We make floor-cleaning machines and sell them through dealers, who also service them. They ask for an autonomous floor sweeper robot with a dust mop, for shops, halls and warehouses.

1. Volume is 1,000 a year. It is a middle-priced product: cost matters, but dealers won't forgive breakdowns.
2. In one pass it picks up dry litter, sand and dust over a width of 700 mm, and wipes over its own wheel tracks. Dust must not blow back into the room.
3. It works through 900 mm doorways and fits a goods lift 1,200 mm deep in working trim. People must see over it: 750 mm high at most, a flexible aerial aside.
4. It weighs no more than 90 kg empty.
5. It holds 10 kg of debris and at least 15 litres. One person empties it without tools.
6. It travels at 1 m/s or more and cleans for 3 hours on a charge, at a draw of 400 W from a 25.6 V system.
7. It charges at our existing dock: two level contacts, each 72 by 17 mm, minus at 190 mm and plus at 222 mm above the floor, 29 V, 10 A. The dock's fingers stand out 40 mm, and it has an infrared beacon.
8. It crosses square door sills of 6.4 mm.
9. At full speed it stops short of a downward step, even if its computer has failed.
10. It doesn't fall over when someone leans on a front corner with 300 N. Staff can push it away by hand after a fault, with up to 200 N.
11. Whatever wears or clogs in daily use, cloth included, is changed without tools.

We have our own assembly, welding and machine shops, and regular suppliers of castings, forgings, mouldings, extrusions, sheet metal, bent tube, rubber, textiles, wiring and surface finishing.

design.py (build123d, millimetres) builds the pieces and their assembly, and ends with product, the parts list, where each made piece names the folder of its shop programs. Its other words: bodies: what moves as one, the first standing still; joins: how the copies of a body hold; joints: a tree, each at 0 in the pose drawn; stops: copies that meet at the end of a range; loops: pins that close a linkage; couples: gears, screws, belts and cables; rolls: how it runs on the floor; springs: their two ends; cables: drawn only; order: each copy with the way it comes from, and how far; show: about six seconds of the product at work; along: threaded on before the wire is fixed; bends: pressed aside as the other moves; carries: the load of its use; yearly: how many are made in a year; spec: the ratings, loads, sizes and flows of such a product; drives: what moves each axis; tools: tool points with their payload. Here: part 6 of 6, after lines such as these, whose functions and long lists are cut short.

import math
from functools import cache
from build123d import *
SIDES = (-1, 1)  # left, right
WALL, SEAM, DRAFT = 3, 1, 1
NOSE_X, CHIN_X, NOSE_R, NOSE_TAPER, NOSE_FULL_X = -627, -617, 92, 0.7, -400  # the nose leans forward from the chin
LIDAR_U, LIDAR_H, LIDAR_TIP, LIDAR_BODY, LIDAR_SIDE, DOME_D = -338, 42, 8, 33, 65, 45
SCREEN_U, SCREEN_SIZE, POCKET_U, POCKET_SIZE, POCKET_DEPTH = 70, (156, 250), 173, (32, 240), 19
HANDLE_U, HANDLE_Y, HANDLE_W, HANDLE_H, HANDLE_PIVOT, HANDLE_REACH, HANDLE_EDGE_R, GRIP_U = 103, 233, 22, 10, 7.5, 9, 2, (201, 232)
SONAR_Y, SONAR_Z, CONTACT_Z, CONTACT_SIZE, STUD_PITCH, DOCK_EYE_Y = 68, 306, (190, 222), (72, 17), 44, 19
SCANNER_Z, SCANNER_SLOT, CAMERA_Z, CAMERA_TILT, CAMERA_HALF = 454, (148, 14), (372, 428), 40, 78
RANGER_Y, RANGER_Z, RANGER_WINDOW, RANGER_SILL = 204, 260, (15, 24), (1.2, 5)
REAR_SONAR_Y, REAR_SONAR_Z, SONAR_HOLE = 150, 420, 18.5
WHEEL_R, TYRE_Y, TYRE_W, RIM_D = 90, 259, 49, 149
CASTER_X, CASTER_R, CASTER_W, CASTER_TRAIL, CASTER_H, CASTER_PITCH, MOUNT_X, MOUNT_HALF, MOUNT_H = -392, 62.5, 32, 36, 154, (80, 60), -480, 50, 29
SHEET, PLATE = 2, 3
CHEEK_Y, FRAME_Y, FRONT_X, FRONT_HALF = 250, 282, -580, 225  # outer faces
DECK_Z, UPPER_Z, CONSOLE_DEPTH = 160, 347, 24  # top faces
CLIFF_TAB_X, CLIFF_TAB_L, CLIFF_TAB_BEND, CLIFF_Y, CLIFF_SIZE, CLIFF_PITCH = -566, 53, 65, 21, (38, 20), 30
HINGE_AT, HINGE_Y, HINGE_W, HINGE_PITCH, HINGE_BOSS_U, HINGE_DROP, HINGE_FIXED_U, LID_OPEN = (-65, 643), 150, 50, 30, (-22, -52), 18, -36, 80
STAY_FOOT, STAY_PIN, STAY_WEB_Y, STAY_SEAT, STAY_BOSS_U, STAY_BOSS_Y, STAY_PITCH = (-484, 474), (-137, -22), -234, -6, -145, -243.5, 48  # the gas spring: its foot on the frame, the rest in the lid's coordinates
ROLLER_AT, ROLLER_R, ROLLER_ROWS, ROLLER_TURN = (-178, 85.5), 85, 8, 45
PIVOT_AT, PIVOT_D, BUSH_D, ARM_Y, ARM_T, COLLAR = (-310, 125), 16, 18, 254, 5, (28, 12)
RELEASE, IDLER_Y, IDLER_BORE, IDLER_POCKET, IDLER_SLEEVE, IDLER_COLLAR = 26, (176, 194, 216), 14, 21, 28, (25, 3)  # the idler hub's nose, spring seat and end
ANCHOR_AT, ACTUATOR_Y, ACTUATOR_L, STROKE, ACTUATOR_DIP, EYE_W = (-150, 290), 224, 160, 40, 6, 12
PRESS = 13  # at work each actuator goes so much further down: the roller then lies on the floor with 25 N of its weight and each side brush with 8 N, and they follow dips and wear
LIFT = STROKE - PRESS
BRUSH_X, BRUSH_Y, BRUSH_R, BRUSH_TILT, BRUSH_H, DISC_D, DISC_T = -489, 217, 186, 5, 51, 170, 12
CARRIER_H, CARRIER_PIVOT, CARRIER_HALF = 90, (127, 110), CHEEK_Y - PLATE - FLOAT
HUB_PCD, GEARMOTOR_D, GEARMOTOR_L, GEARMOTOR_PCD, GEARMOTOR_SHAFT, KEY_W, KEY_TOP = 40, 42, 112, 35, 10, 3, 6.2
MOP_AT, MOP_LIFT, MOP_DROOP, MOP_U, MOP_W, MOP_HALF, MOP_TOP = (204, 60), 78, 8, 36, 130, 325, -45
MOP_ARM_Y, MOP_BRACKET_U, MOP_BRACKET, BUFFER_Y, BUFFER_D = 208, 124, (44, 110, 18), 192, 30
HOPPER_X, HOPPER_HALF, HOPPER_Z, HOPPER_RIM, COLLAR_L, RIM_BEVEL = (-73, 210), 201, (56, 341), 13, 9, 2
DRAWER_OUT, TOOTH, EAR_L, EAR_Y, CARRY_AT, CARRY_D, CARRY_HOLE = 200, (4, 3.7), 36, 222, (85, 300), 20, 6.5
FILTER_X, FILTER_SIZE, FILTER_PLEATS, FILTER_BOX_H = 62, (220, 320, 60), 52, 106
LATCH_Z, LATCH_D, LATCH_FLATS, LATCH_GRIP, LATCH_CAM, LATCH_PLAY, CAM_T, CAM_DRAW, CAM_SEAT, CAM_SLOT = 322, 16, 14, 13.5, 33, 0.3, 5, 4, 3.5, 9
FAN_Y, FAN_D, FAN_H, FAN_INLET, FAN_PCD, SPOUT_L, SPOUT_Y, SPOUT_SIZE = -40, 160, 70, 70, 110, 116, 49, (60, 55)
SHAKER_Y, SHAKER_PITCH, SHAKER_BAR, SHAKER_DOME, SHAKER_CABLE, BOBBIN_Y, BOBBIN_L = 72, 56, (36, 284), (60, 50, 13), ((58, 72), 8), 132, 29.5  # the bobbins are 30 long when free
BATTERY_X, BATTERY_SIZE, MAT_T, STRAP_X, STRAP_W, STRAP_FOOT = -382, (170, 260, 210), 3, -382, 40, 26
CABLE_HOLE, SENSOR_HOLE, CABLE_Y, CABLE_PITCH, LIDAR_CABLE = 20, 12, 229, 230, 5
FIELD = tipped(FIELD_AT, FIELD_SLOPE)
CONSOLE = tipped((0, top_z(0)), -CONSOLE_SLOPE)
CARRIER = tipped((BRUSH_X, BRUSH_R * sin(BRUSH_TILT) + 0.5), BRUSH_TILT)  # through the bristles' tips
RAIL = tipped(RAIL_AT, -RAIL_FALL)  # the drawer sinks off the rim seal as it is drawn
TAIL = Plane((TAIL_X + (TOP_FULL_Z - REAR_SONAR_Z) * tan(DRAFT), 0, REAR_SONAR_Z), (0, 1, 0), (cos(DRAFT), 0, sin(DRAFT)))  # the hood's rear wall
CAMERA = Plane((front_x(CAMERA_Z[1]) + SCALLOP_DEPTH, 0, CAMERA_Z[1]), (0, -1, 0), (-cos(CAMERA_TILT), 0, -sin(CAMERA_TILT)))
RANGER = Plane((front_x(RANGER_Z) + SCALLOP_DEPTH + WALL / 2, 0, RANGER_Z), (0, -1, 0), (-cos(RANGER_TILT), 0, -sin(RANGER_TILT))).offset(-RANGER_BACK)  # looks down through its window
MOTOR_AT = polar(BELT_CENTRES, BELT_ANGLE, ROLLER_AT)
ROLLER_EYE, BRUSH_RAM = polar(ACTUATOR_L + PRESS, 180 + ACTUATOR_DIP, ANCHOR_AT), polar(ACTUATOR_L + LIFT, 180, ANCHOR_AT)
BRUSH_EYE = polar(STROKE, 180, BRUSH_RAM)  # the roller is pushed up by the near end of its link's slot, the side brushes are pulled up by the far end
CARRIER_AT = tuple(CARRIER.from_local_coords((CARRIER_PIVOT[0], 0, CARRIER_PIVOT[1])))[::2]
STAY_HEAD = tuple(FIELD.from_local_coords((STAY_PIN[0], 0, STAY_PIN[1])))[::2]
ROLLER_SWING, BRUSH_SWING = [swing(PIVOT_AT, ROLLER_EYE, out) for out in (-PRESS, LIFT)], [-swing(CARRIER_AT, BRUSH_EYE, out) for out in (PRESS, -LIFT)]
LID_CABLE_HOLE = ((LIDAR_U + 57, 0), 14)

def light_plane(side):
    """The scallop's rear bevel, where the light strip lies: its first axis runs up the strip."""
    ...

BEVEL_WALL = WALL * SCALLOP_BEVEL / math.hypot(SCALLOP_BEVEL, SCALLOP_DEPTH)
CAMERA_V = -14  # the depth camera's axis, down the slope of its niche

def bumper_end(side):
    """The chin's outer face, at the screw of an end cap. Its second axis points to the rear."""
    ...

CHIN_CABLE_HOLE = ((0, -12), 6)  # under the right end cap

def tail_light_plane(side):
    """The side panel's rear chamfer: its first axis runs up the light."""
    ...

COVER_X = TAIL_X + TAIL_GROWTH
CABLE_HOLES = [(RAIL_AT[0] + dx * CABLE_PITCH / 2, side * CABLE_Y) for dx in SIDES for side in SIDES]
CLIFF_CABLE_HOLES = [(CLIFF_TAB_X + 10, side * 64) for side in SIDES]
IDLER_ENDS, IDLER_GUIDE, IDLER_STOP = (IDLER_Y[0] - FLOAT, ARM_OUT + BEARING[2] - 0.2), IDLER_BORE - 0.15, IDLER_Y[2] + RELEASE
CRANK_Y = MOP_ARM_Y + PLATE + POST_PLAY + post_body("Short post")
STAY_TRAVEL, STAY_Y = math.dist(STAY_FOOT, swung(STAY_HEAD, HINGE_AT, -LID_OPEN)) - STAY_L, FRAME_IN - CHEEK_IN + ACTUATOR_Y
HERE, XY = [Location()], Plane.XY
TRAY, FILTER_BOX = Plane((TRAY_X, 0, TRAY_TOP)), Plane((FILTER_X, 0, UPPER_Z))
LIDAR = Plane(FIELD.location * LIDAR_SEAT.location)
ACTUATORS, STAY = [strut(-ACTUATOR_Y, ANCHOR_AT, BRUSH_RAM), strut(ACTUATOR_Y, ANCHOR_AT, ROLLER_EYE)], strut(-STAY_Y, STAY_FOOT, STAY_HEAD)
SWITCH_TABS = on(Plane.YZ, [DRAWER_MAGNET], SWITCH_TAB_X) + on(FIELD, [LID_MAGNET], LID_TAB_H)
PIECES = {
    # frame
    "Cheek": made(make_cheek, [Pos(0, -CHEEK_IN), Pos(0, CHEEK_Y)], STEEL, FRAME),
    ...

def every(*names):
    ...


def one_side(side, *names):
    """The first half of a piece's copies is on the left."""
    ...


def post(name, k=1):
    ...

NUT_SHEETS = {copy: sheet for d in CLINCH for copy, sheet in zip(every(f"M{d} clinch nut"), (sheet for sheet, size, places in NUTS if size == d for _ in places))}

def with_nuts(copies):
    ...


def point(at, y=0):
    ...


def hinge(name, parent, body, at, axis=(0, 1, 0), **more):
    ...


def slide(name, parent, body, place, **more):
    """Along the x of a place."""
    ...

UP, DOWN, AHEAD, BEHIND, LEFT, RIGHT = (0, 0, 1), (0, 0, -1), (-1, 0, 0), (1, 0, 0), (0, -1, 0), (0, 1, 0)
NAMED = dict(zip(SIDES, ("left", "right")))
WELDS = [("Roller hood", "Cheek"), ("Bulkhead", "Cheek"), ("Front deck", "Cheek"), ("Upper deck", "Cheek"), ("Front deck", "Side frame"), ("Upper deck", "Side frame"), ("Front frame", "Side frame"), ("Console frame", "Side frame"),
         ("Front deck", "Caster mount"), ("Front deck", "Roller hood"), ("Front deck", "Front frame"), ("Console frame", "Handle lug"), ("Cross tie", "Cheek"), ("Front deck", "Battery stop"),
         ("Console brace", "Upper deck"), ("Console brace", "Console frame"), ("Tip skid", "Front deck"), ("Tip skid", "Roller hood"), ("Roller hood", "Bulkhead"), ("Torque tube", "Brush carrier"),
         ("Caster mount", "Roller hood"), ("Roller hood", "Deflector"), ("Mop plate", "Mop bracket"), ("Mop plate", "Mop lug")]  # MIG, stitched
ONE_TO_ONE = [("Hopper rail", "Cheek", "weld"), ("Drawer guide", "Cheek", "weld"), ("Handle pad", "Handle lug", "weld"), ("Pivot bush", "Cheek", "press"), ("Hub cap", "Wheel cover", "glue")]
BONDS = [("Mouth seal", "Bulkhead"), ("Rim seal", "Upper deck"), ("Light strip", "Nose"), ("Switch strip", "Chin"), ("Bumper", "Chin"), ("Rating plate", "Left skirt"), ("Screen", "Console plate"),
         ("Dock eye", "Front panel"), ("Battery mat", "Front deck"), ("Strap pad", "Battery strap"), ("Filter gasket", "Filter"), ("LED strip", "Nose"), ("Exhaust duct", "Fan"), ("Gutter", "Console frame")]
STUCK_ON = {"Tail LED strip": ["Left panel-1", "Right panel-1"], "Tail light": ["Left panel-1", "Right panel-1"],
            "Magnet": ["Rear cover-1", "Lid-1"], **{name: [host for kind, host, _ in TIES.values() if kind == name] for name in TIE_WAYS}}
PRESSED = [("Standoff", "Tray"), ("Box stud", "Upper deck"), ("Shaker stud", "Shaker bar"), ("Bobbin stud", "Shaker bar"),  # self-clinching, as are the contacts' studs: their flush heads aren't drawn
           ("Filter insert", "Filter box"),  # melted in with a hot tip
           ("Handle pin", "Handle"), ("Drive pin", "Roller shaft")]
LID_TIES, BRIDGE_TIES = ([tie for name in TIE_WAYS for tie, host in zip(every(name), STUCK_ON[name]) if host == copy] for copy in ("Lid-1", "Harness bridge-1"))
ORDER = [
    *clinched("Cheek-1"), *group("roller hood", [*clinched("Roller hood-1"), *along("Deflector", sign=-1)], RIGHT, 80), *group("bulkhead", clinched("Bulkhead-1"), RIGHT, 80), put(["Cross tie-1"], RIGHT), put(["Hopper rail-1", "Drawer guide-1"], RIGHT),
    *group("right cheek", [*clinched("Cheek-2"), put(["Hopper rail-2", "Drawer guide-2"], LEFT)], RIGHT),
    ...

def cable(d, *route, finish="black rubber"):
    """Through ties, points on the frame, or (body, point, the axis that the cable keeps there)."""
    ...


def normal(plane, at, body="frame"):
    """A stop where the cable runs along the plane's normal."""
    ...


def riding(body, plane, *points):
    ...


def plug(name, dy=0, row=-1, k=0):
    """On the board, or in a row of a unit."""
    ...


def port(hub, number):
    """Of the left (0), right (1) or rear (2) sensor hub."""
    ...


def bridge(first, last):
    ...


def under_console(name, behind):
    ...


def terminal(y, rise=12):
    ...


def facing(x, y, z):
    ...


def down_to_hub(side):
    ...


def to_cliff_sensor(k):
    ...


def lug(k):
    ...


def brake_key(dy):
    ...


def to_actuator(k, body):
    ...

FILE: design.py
# Rails:
#   battery, 25.6 V, 50 A main fuse: LiFePO4 50 Ah with its own protection, which reports charge, current and temperature on CAN; its minus goes to the wheel drive's terminal and on to the fuse block
#   charging, 29 V, 10 A: from the dock's contacts through the charge diode and its 15 A fuse, which stand at the battery's charge port, so that the contacts are dead off the dock
#   logic, 25.6 V, 3 A, 5 A fuse: from the fuse block through the key switch to computer (which feeds screen, lidar and cameras), safety relay and control board
#   motors, 25.6 V, 40 A: through two contactors in series; the precharge relay closes the second only when its resistor has filled the drives' capacitors to within 2 V
#   brake release, 25.6 V, 1.2 A, 3 A fuse ahead of the key: the key switch under the handle changes both brakes over to it and holds the drives off, so that the robot can be pushed; cleaning ends at a tenth of the charge
#   5 V, 1 A and 3.3 V, 0.2 A: made on the control board
# On the stop button, the bumper's strip, a ranger or cliff sensor that loses the floor, or an open lid or drawer, the safety relay takes the wheels' torque off, breaks the brakes' current and drops both contactors.
# It starts again only if both mirror contacts have closed. The rangers see the floor 740 ahead of the caster; from 1.2 m/s the robot stops in 540, or 660 on a slippery floor. It reverses at 0.3 m/s at most, and stops from that in 75.
# The computer may mute strip and cliff sensors for two seconds to back away. Lidar, cameras and sonars slow the robot to 0.1 m/s before it touches anything.
# Loads and inputs; a cable has as many cores as its load needs, and its plugs aren't drawn
#   hub motors (8 A, 22 A for a second), their encoders and spring brakes: wheel drive, 3 x 1.5 mm2 and 8 x 0.14 mm2
#   roller motor (9 A, 20 A fuse, 2.5 mm2) and fan (5 A, 10 A fuse, 1.5 mm2): their own drivers, on the motor rail and CAN from the fuse block
#   side brushes (1.3 A, limit 2 A): bridges of the control board (10 A fuse), 0.5 mm2 in JST VH plugs
#   with their encoders both actuators (0.5 A, limit 0.6 A) and mop motor (0.7 A, limit 0.95 A): bridges of the control board, 0.25 mm2 in JST XH plugs
#   shaker, light strips and tail lights: low-side switches of the control board, a two-pin XH plug each
#   sonars, rangers and cliff sensors: a port each on three sensor hubs, which have 5 V and CAN from the control board and lead the switching outputs in series to the safety relay
#   dock eyes and power button: the board's inputs, 0.14 mm2 in the smaller JST PH plugs, which fit no socket that carries a supply
#   lidar, scanner, cameras, screen and antenna: computer, by their own leads
# The looms run along the side frames: only the battery's own leads lie over it.
RED = "red rubber"
CABLES = [
    cable(7, terminal(70), (-284, 54, 430), plug("Main fuse"), finish=RED),  # battery plus
    cable(7, terminal(-70), (-284, -150, 430), plug("Wheel drive", -20)),  # battery minus
    cable(7, plug("Main fuse", 4, 1), (-230, 24, 462), plug("Contactor", -12), finish=RED),  # to the first contactor
    cable(7, plug("Contactor", -8, 1), (-190, -10, 446), plug("Contactor", -8, -1, 1), finish=RED),  # and on to the second
    cable(2.5, plug("Contactor", 2, 1), (-190, 18, 432), plug("Precharge", -4), finish=RED),  # precharge, across the second contactor
    cable(2.5, plug("Precharge", -6, 1), (-124, 30, 427), plug("Contactor", 10, 1, 1), finish=RED),
    cable(7, plug("Contactor", -9, 1, 1), (-159, -40, 451), "power", (-232, -150, 430), plug("Wheel drive", 20), finish=RED),  # motor rail to the wheel drive
    cable(6, plug("Contactor", 0, 1, 1), (-140, 40, 442), plug("Fuse block", -3, 1), finish=RED),  # motor rail to the fuse block
    cable(6, plug("Wheel drive", 24, 1), (-150, -145, 432), "power", (-205, 20, 435), plug("Fuse block", -3, -0.2)),  # minus and CAN to the fuse block
    cable(4, plug("Main fuse", -6, 1), (-216, 50, 410), plug("Fuse block", 3, -0.6), finish=RED),  # feed for logic and brake release
    cable(6, plug("Fuse block", -3, 0.2), (-188, 28, 424), (-176, -50, 420), plug("Power")),  # control board: motor rail, logic rail and minus
    cable(3, plug("CAN"), (-200, 10, 405), plug("Fuse block", -3, -0.6)),  # control board's CAN
    cable(4, under_console("Key switch", 40), (75, 150, 572), "console 1", (-70, 125, 565), plug("Fuse block", 3, 1), finish=RED),  # key switch, out and back
    cable(4, plug("Fuse block", 3, 0.6), (-176, 92, 462), "bridge 3", (-160, 200, 455), plug("Computer", 26, 1)),  # logic rail and CAN to the computer
    cable(4, plug("Computer", -28), (-242, 148, 458), plug("Safety relay", 11)),  # logic rail to the safety relay
    cable(3, plug("Safety relay", -11), (-240, 50, 462), plug("Contactor", 10)),  # first contactor's coil and mirror contact
    cable(3, plug("Safety relay", -11, 0.6), (-162, 50, 462), plug("Contactor", 2, -1, 1)),  # second contactor's mirror contact
    cable(2.5, plug("Safety relay", -11, 1), (-136, 66, 450), plug("Precharge", 5, 1)),  # precharge relay's supply
    cable(2.5, plug("Precharge", 5), (-160, 28, 425), plug("Contactor", 10, -1, 1)),  # its output to the second contactor's coil
    cable(4, plug("Safety relay", -5, 0.6), (-175, 70, 472), *bridge(2, 1), (-155, -160, 455), plug("Wheel drive", 14, 1)),  # safe torque off, and the brakes' current out and back
    cable(3, plug("Safety relay", 11, 1), (-140, 145, 455), plug("Computer", -26, 1)),  # the relay's state, reset and muting
    cable(3, brake_key(-4), (165, 172, 522), (90, 140, 560), "console 1", (-70, 120, 560), plug("Fuse block", -3, 0.6), finish=RED),  # brake release, from its own fuse
    cable(3, brake_key(4), (165, 180, 522), (90, 148, 556), "console 1", (-70, 130, 560), (-170, 75, 490), *bridge(2, 1), (-150, -180, 455), plug("Wheel drive", -12, 1), finish=RED),  # to the brakes' terminals
    cable(2.5, brake_key(0), (165, 176, 522), (90, 144, 558), "console 1", (-70, 128, 555), plug("Safety relay", -5, 1)),  # its second contact holds the drives off
    cable(3, terminal(0, 0), (-280, 40, 415), plug("Fuse block", -4)),  # battery's CAN
    cable(4, under_console("Stop button", 44), (75, -150, 568), "console -1", (-70, -120, 560), (-170, -50, 490), "bridge 2", (-176, 75, 474), plug("Safety relay", 1, 0.6)),  # stop button
    cable(3, under_console("Power button", 30), (-60, -165, 540), (-170, -135, 485), "bridge 1", (-230, -50, 450), plug("Button")),  # power button
    cable(8, plug("Wheel drive", -24, 1), (-80, -228, 430), *down_to_hub(-1)),  # left hub motor, encoder and brake
    cable(8, plug("Wheel drive", 0, 1), (-105, -172, 428), "deck -1", "deck 1", (-85, 148, 366), (-70, 205, 394), *down_to_hub(1)),  # right hub motor, encoder and brake
    cable(6, plug("Fuse block", 3), (-269, 110, 417), (-298, 160, 376), "roller", (-312, 168, 290), normal(XY, (MOTOR_AT[0], 170, MOTOR_AT[1] + 28), "roller arms")),  # roller motor
    cable(5, plug("Fuse block", 3, 0.2), (-168, 62, 450), "bridge 2", (-130, -35, 500), (-30, -40, 514), facing(FILTER_X - 35, FAN_Y, UPPER_Z + FILTER_BOX_H + FAN_H - 7)),  # fan
    cable(3, plug("Shaker"), (-235, -120, 460), *bridge(1, 2), (-120, 62, 488), (95, 72, 475), *(normal(FILTER_BOX, (*SHAKER_CABLE[0], FILTER_BOX_H + dz)) for dz in (2, -5)),
          *(FILTER_BOX.from_local_coords((x, SHAKER_Y, FILTER_BOX_H - drop)) for x, drop in ((43, 20), (22, 15)))),  # shaker
    *(cable(4, plug(f"{NAMED[side].title()} brush"), *across, f"post {side}", (-440, side * 245, 400), normal(CARRIER, (0, side * BRUSH_Y, CARRIER_H + PLATE + GEARMOTOR_L), "brush carrier"))
      for side, across in ((-1, [(-220, -160, 460), "bridge 0", (-235, -262, 460)]), (1, [(-205, -130, 460), *bridge(1, 4), (-235, 264, 460)]))),  # side brushes
    cable(4, plug("Brush lift"), (-206, -165, 465), "bridge 0", (-280, -258, 445), *to_actuator(0, "brush actuator")),  # brush lift and encoder
    cable(4, plug("Roller lift"), (-175, -128, 460), *bridge(1, 4), (-280, 260, 445), *to_actuator(1, "roller actuator")),  # roller lift and encoder
    cable(4, plug("Mop"), (-165, -128, 460), *bridge(1, 4), (-140, 262, 462), "middle 1", (150, 258, 408), (188, 238, 388), *(normal(XY, (*CABLE_HOLES[3], UPPER_Z + dz)) for dz in (4, -30)), "mop",
          normal(XY, (MOP_AT[0], 232, MOP_AT[1] + 100))),  # mop motor and encoder
    cable(LIDAR_CABLE, ("lid", LIDAR.from_local_coords((LIDAR_SIDE / 2, 0, 14)), Vector(BEHIND)), *(normal(FIELD, (*LID_CABLE_HOLE[0], h), "lid") for h in (2, -5)), *riding("lid", FIELD, (LID_CABLE_HOLE[0][0] + 25, 4, -30)),
          "lidar", "hinge", (-106, 70, 596), (-125, 112, 578), (-190, 150, 556), (-200, 180, 512), (-148, 180, 478), plug("Computer", -14, 1)),  # lidar, with a loop that pays out as the lid opens
    cable(5, normal(CONSOLE, (SCREEN_U + 30, 90, -17)), (65, 120, 585), "console 1", (-70, 150, 560), plug("Computer", 0, 1)),  # screen
    cable(3, under_console("Antenna", 14), (0, 176, 585), (-100, 195, 500), plug("Computer", 13, 1)),  # antenna
    cable(3, facing(FRONT_X, 0, SCANNER_Z - 6), (-558, 40, 432), "brow 1", (-552, 225, 398), "nose 1", "post 1", (-262, 225, 445), plug("Computer", -14)),  # scanner
    cable(3, CAMERA.from_local_coords((-45, CAMERA_V, -11)), (-593, 63, 424), facing(FRONT_X, 72, CAMERA_Z[1] - 4), (-562, 92, 410), "brow 1", (-552, 225, 398), "nose 1", "post 1", (-262, 232, 445), plug("Computer", 0)),  # depth camera
    cable(3, facing(CHIN_X + 24, 0, SONAR_Z), (-562, 40, 350), "brow 1", (-552, 225, 398), "nose 1", "post 1", (-262, 240, 445), plug("Computer", 14)),  # front camera
    cable(4, plug("Sensors"), (-172, -45, 455), *bridge(1, 0), (-235, -262, 460), "post -1", "nose -1", (-548, -215, 360), port(0, 0)),  # to the left sensor hub
    cable(4, port(0, 5), (-530, -50, 255), (-530, 50, 255), port(1, 5)),  # on to the right one
    cable(3, port(1, 0), (-548, 215, 360), "nose 1", "post 1", (-235, 264, 460), *bridge(4, 3), (-205, 125, 466), plug("Safety relay", 6, -0.6)),  # the front loop of switching outputs
    *(cable(3, port(k, 3), (-552, side * 100, 285), facing(CHIN_X + 28, side * SONAR_Y, SONAR_Z)) for k, side in enumerate(SIDES)),  # sonars
    *(cable(3, port(k, 2), (-552, side * 155, 255), *(RANGER.from_local_coords((-side * (RANGER_Y - out), -10, 4)) for out in (22, 10))) for k, side in enumerate(SIDES)),  # rangers
    *(cable(3, port(k, 4), (-550, side * 86, 206), normal(XY, (*CLIFF_CABLE_HOLES[k], DECK_Z)), (-556, side * 54, 122), normal(Plane.XZ, (CLIFF_CABLE_HOLES[k][0], DECK_Z - 45, -side * (CLIFF_Y + 11)))) for k, side in enumerate(SIDES)),  # cliff sensors ahead of the caster
    *(cable(3, port(k, 1), (-535, side * 170, 250), (-510, side * 250, 268), f"sill {side}", (-425, side * 278, 284), (-392, side * 290, 268), f"front cliff {side}", (-372, side * 293, 155), *to_cliff_sensor(3 + side)) for k, side in enumerate(SIDES)),  # and ahead of the wheels
    cable(4, plug("Rear sensors"), (-168, -48, 458), *bridge(1, 0), (-140, -260, 462), "middle -1", port(2, 0)),  # to the rear sensor hub
    cable(3, port(2, 1), "middle -1", (-140, -260, 462), *bridge(0, 2), (-205, 72, 472), plug("Safety relay", -6, -0.6)),  # the rear loop of switching outputs
    cable(3, port(2, 4), (110, -252, 408), (175, -240, 412), (186, -180, 414), normal(TAIL, (-REAR_SONAR_Y, 0, -28))),  # left rear sonar
    cable(3, port(2, 3), (100, -252, 425), (160, -235, 434), "brace -1", (182, 0, 432), (182, 110, 428), normal(TAIL, (REAR_SONAR_Y, 0, -28))),  # right rear sonar
    *(cable(3, *start, (120, side * 290, 365), f"rear cliff {side}", (124, side * 291, 215), (120, side * 293, 90), *to_cliff_sensor(4 + side))
      for side, start in ((-1, [port(2, 5), (98, -278, 394)]), (1, [port(2, 2), (95, -254, 430), (160, -238, 436), "brace -1", "brace 1", (150, 245, 428), (114, 278, 398)]))),  # cliff sensors behind the wheels
    *(cable(2, plug(f"{NAMED[side].title()} eye"), (-212, -48, 458), *bridge(1, 0), (-235, -262, 460), "post -1", "nose -1", (-552, -225, 398), "brow -1", (-562, -40, 340), (-570, side * DOCK_EYE_Y, 240), facing(CHIN_X + WALL + 1, side * DOCK_EYE_Y, sum(CONTACT_Z) / 2))
      for side in SIDES),  # dock eyes
    cable(5, lug(0), facing(BATTERY_X - BATTERY_SIZE[0] / 2, 40, 228)),  # charging, minus
    cable(5, lug(1), (-530, -70, 228), plug("Charge diode"), finish=RED),  # charging, plus
    cable(5, plug("Charge diode", 0, 1), facing(BATTERY_X - BATTERY_SIZE[0] / 2, -40, 228), finish=RED),  # to the battery's charge port
    cable(3, *riding("frame", Plane(SWITCH_TABS[0]), (0, 0, -27), (0, 7, -35), (0, 26, -41)), (188, 120, 440), (165, 182, 505), (90, 150, 552), "console 1", (-70, 132, 555), plug("Safety relay", 3, 1)),  # drawer's switch
    cable(3, normal(Plane(SWITCH_TABS[1]), (0, 0, -14)), (-545, 215, 420), "nose 1", "post 1", (-235, 264, 460), *bridge(4, 3), (-215, 125, 466), plug("Safety relay", 4)),  # lid's switch
    cable(2.5, *(bumper_end(1).from_local_coords((up, CHIN_CABLE_HOLE[0][1] + dv, h)) for up, dv, h in ((0, -4, 4), (0, -1, -2), (2, 1, -6))), (-491, 286, 161), (-478, 284, 200), (-490, 270, 240), "sill 1", (-400, 266, 400),
          "post 1", (-235, 264, 460), *bridge(4, 3), (-215, 120, 466), plug("Safety relay", -3)),  # bumper's strip
    *(cable(2.5, plug(f"{NAMED[side].title()} light"), *across, f"post {side}", (-400, side * 262, 385), normal(light_plane(side), (30, 0, -BEVEL_WALL - 2)))
      for side, across in ((-1, [(-225, -145, 460), "bridge 0", (-235, -262, 460)]), (1, [(-225, -45, 462), *bridge(2, 4), (-235, 264, 460)]))),  # light strips
    *(cable(2.5, plug(f"{NAMED[side].title()} tail"), *across, f"middle {side}", (90, side * 276, 412), (135, side * 288, 400), normal(tail_light_plane(side), (70, 0, -WALL - 2)))
      for side, across in ((-1, [(-225, -135, 462), "bridge 0", (-140, -260, 462)]), (1, [(-225, -35, 464), *bridge(2, 4), (-140, 262, 462)]))),  # tail lights
]

product = {
    "name": "Autonomous floor sweeper robot with dust mop",
    "yearly": 1000,
    "pieces": {name: {**({} if "bought" in piece else {"folder": name.lower().replace(" ", "_")}), **{key: value for key, value in piece.items() if key not in ("maker", "places")}} for name, piece in PIECES.items()},
    "bodies": {body: with_nuts(members) for body, members in {
        "frame": ["Cheek-1"],
        **{f"{NAMED[side]} wheel": one_side(side, "Hub motor rotor", "Tyre", "Wheel cover", "Wheel cover screw, nylon patch", "Hub cap") for side in SIDES},
        "caster fork": ["Caster fork-1"], "caster wheel": ["Caster wheel-1"],
        "roller arms": post("Roller post") + every("Cross shaft", "Collar", "Collar set screw, thread lock", "Idler arm", "Drive arm", "Arm clamp", "Clamp screw, thread lock", "Arm screw, thread lock", "Bearing 2RS outer ring", "Bearing housing", "Housing screw, thread lock", "Roller motor", "Motor screw, thread lock", "Belt"),
        "roller": every("Roller shaft", "Drive hub", "Drive pin", "Roller brush", "Idler shaft", "Idler spring", "Bearing 2RS inner ring", "Roller pulley", "Roller washer", "Roller screw, thread lock"),
        "idler hub": ["Idler hub-1"],
        "roller motor shaft": every("Roller motor shaft", "Motor pulley", "Pulley screw, thread lock"),
        "brush carrier": post("Brush post") + every("Brush carrier", "Torque tube", "Brush post nut", "Brush motor", "Brush motor screw, thread lock"),
        **{f"{NAMED[side]} brush": one_side(side, "Brush motor shaft", "Brush hub", "Hub set screw, thread lock", "Side brush", "Bristles", "Side brush screw, nylon patch") for side in SIDES},
        "brush actuator": ["Actuator case-1"], "brush ram": ["Actuator rod-1", "Lift link-1"], "roller actuator": ["Actuator case-2"], "roller ram": ["Actuator rod-2", "Lift link-2"],
        "brush runner": ["Link bush-1"], "roller runner": ["Link bush-2"],
        "mop crank": post("Short post", 2) + every("Mop motor shaft", "Mop crank", "Dog screw, thread lock"),
        "mop": every("Left mop arm", "Right mop arm", "Peg screw, thread lock", "Mop plate", "Mop bracket", "Mop lug", "Mop screw, nylon patch", "Mop cloth"),
        "drawer": ["Magnet-1"] + every("Hopper", "Carry bar", "Carry bar washer", "Carry bar screw, nylon patch", "Rear cover", "Rear cover screw", "Buffer", "Buffer nut", "Latch housing", "Latch bar", "Latch nut"),
        "latch": every("Latch knob", "Latch cam", "Latch screw, thread lock"),
        "lid": every("Lid", "Lid grommet", "Lidar", "Lidar screw", "Lidar cover", "Lidar cover screw", "Hinge leaf", "Stay bracket", "Lid screw") + post("Anchor post", 4) + LID_TIES + ["Magnet-2"],
        "stay rod": ["Gas spring rod-1"], "stay tube": ["Gas spring tube-1"],
        "handle": every("Handle", "Handle pin"),
    }.items()},
    "joins": [[a, b, "weld"] for first, second in WELDS for a in every(first) for b in every(second)]
    + [[a, b, "weld"] for side in SIDES for a in one_side(side, "Cliff bracket") for b in one_side(side, "Side frame")]
    + [[a, b, kind] for first, second, kind in ONE_TO_ONE for a, b in zip(every(first), every(second))]
    + [[a, f"{second}-1", "glue"] for first, second in BONDS for a in every(first)] + [[a, b, "glue"] for name, faces in STUCK_ON.items() for a, b in zip(every(name), faces)]
    + [[a, f"{second}-1", "press"] for first, second in PRESSED for a in every(first)] + [[nut, sheet, "press"] for nut, sheet in NUT_SHEETS.items()]
    + [[a, f"Contact-{k // 2 + 1}", "press"] for k, a in enumerate(every("Contact stud"))] + [[a, "Cross shaft-1", "clamp"] for a in every("Arm clamp")],
    "joints": [
        *(hinge(f"{NAMED[side]} wheel", "frame", f"{NAMED[side]} wheel", (0, side * (TYRE_Y + TYRE_W / 2), WHEEL_R)) for side in SIDES),
        hinge("caster swivel", "frame", "caster fork", (CASTER_X, 0, CASTER_H - 12), UP),
        hinge("caster wheel", "caster fork", "caster wheel", (CASTER_X + CASTER_TRAIL, 0, CASTER_R)),
        hinge("roller pivot", "frame", "roller arms", point(PIVOT_AT), LEFT, range=ROLLER_SWING),
        hinge("roller", "roller arms", "roller", point(ROLLER_AT)),
        slide("roller release", "roller", "idler hub", Location(point(ROLLER_AT, -IDLER_Y[1]), (0, 0, -90)), range=[0, RELEASE]),
        hinge("roller motor", "roller arms", "roller motor shaft", point(MOTOR_AT, ARM_Y)),
        hinge("roller actuator", "frame", "roller actuator", point(ANCHOR_AT, ACTUATOR_Y), range=[-3, 3]),  # free on its post: the linkage turns it less than this
        slide("roller lift", "roller actuator", "roller ram", ACTUATORS[1][1], range=[-PRESS, LIFT], after={"roller float": 0}),
        slide("roller float", "roller ram", "roller runner", ACTUATORS[1][1], range=[0, STROKE], after={"roller lift": -PRESS}, holds_by="load"),  # the floor lifts it, and its weight brings it down
        hinge("brush pivot", "frame", "brush carrier", point(CARRIER_AT), range=BRUSH_SWING),
        *(hinge(f"{NAMED[side]} brush", "brush carrier", f"{NAMED[side]} brush", CARRIER.from_local_coords((0, side * BRUSH_Y, CARRIER_H)), CARRIER.z_dir) for side in SIDES),
        hinge("brush actuator", "frame", "brush actuator", point(ANCHOR_AT, -ACTUATOR_Y), range=[-4, 4]),  # free on its post: the linkage turns it less than this
        slide("brush lift", "brush actuator", "brush ram", ACTUATORS[0][1] * Rot(0, 0, 180), range=[-PRESS, LIFT], after={"brush float": 0}),
        slide("brush float", "brush ram", "brush runner", ACTUATORS[0][1] * Location((STROKE, 0, 0), (0, 0, 180)), range=[0, STROKE], after={"brush lift": -PRESS}, holds_by="load"),
        hinge("mop", "frame", "mop crank", point(MOP_AT, CRANK_Y), range=[0, MOP_LIFT + MOP_DROOP]),  # in the last degrees the dog leaves the arm, so that the mop can follow a dip
        hinge("mop float", "mop crank", "mop", point(MOP_AT, MOP_ARM_Y), LEFT, range=[0, MOP_LIFT], after={"mop": MOP_LIFT}, holds_by="load"),  # it lies on the floor by its weight and rises freely
        slide("drawer", "frame", "drawer", RAIL.location, range=[0, DRAWER_OUT], after={"mop": MOP_LIFT, "latch": 90}, holds_by=["Latch cam-1", "Upper deck-1"]),  # at its stop it is lifted out by the carry bar
        hinge("latch", "drawer", "latch", (COVER_X, 0, LATCH_Z), BEHIND, range=[0, 90], holds_by=["Latch housing-1", "Latch knob-1"]),  # the latch's own detent isn't drawn
        hinge("lid", "frame", "lid", point(HINGE_AT), range=[0, LID_OPEN], holds_by=["Gas spring rod-1", "Gas spring tube-1"]),  # its weight keeps it shut; the gas holds it up from about 23 degrees
        hinge("stay foot", "frame", "stay rod", point(STAY_FOOT, -STAY_Y), LEFT, range=[0, 23]),  # free on its post: this is what the lid turns it by
        slide("stay", "stay rod", "stay tube", STAY[1], range=[0, STAY_TRAVEL]),
        hinge("handle", "frame", "handle", CONSOLE.from_local_coords((HANDLE_U, 0, HANDLE_PIVOT)), LEFT, range=[0, 90], holds_by="hand"),
    ],
    "loops": [{"between": ["stay tube", "lid"], "at": point(STAY_HEAD, -STAY_Y), "axis": list(RIGHT)},
              {"between": ["roller runner", "roller arms"], "at": point(ROLLER_EYE, ACTUATOR_Y), "axis": list(RIGHT)}, {"between": ["brush runner", "brush carrier"], "at": point(BRUSH_EYE, -ACTUATOR_Y), "axis": list(RIGHT)}],
    "springs": [{"copy": "Idler spring-1", "from": ["idler hub", point(ROLLER_AT, -IDLER_Y[1])], "to": ["roller", point(ROLLER_AT, -IDLER_STOP)]}],
    "couples": [{"follows": "roller motor", "drive": "roller", "between": ["Motor pulley-1", "Roller pulley-1"], "belt": "Belt-1"}],
    "stops": [{"joint": "lid", "at": 0, "between": ["Lid-1", "Nose-1"]}, {"joint": "stay", "at": STAY_TRAVEL, "between": ["Gas spring rod-1", "Gas spring tube-1"]},
              {"joint": "handle", "at": 0, "between": ["Handle-1", "Console hood-1"]}, {"joint": "handle", "at": 90, "between": ["Handle-1", "Handle pad-1"]},
              {"joint": "drawer", "at": 0, "between": ["Rear cover-1", "Upper deck-1"]}, {"joint": "drawer", "at": DRAWER_OUT, "between": ["Hopper-1", "Hopper rail-1"]},
              {"joint": "roller release", "at": 0, "between": ["Idler hub-1", "Roller brush-1"]}, {"joint": "roller release", "at": RELEASE, "between": ["Idler hub-1", "Idler shaft-1"]},
              {"joint": "mop float", "at": 0, "between": ["Right mop arm-1", "Dog screw, thread lock-1"]}, *({"joint": "latch", "at": at, "between": ["Latch knob-1", "Latch housing-1"]} for at in (0, 90)),
              *({"joint": joint, "at": at, "between": [f"Actuator rod-{k + 1}", f"Actuator case-{k + 1}"]} for k, joint in enumerate(("brush lift", "roller lift")) for at in (-PRESS, LIFT))],  # end switches cut the motor just before

    "drives": [
        *({"joint": f"{NAMED[side]} wheel", "by": one_side(side, "Hub motor stator", "Hub motor rotor"), "rated": 7, "peak": 18, "speed": 764, "brake": True} for side in SIDES),
        {"joint": "roller", "by": ["Roller motor-1", "Roller motor shaft-1"], "rated": 2.4, "peak": 6, "speed": 4500},
        *({"joint": f"{NAMED[side]} brush", "by": one_side(side, "Brush motor", "Brush motor shaft"), "rated": 2.5, "peak": 3.8, "speed": 430} for side in SIDES),  # the peak is what the bridge's 2 A give
        *({"joint": joint, "by": [f"Actuator case-{k + 1}", f"Actuator rod-{k + 1}"], "rated": 200, "peak": 250, "speed": 12, "brake": True} for k, joint in enumerate(("brush lift", "roller lift"))),
        {"joint": "mop", "by": ["Mop motor-1", "Mop motor shaft-1"], "rated": 5, "peak": 7, "speed": 25, "brake": True},
    ],
    "tools": [{"on": "Hopper-1", "at": [sum(HOPPER_X) / 2, 0, HOPPER_Z[0] + WALL], "payload_kg": 10}],
    "rolls": {"along": list(AHEAD), "wheels": [["left wheel", "Tyre-1"], ["right wheel", "Tyre-2"], ["caster wheel", "Caster wheel-1"]]},
    "carries": [{"on": ["Hopper-1"], "newtons": 100}],
    "bends": [[bristles, "Caster wheel-1"] for bristles in every("Bristles")],  # swung sideways, the wheel bends their raised tips aside, half as far as a wall does
    "cables": CABLES,
    "order": ORDER,
    "show": [
        {"move": {"mop": MOP_LIFT, "brush lift": -PRESS, "roller lift": -PRESS, "brush float": PRESS, "roller float": PRESS}, "seconds": 1},
        {"move": {"roll": 600, "left brush": -720, "right brush": 720, "roller": 1800}, "seconds": 3, "steady": True},
        {"move": {"brush lift": LIFT, "roller lift": LIFT, "brush float": 0, "roller float": 0, "latch": 90}, "seconds": 0.8},
        {"move": {"drawer": DRAWER_OUT, "lid": 60, "handle": 80}, "seconds": 1.2},
        {"move": {"drawer": 0, "lid": 0, "handle": 0}, "seconds": 1},
        {"move": {"latch": 0, "mop": 0, "brush lift": 0, "roller lift": 0}, "seconds": 0.8},
    ],
    "spec": {"grams": 70000, "volts": 25.6, "watts": 400, "run_hours": 3},
}
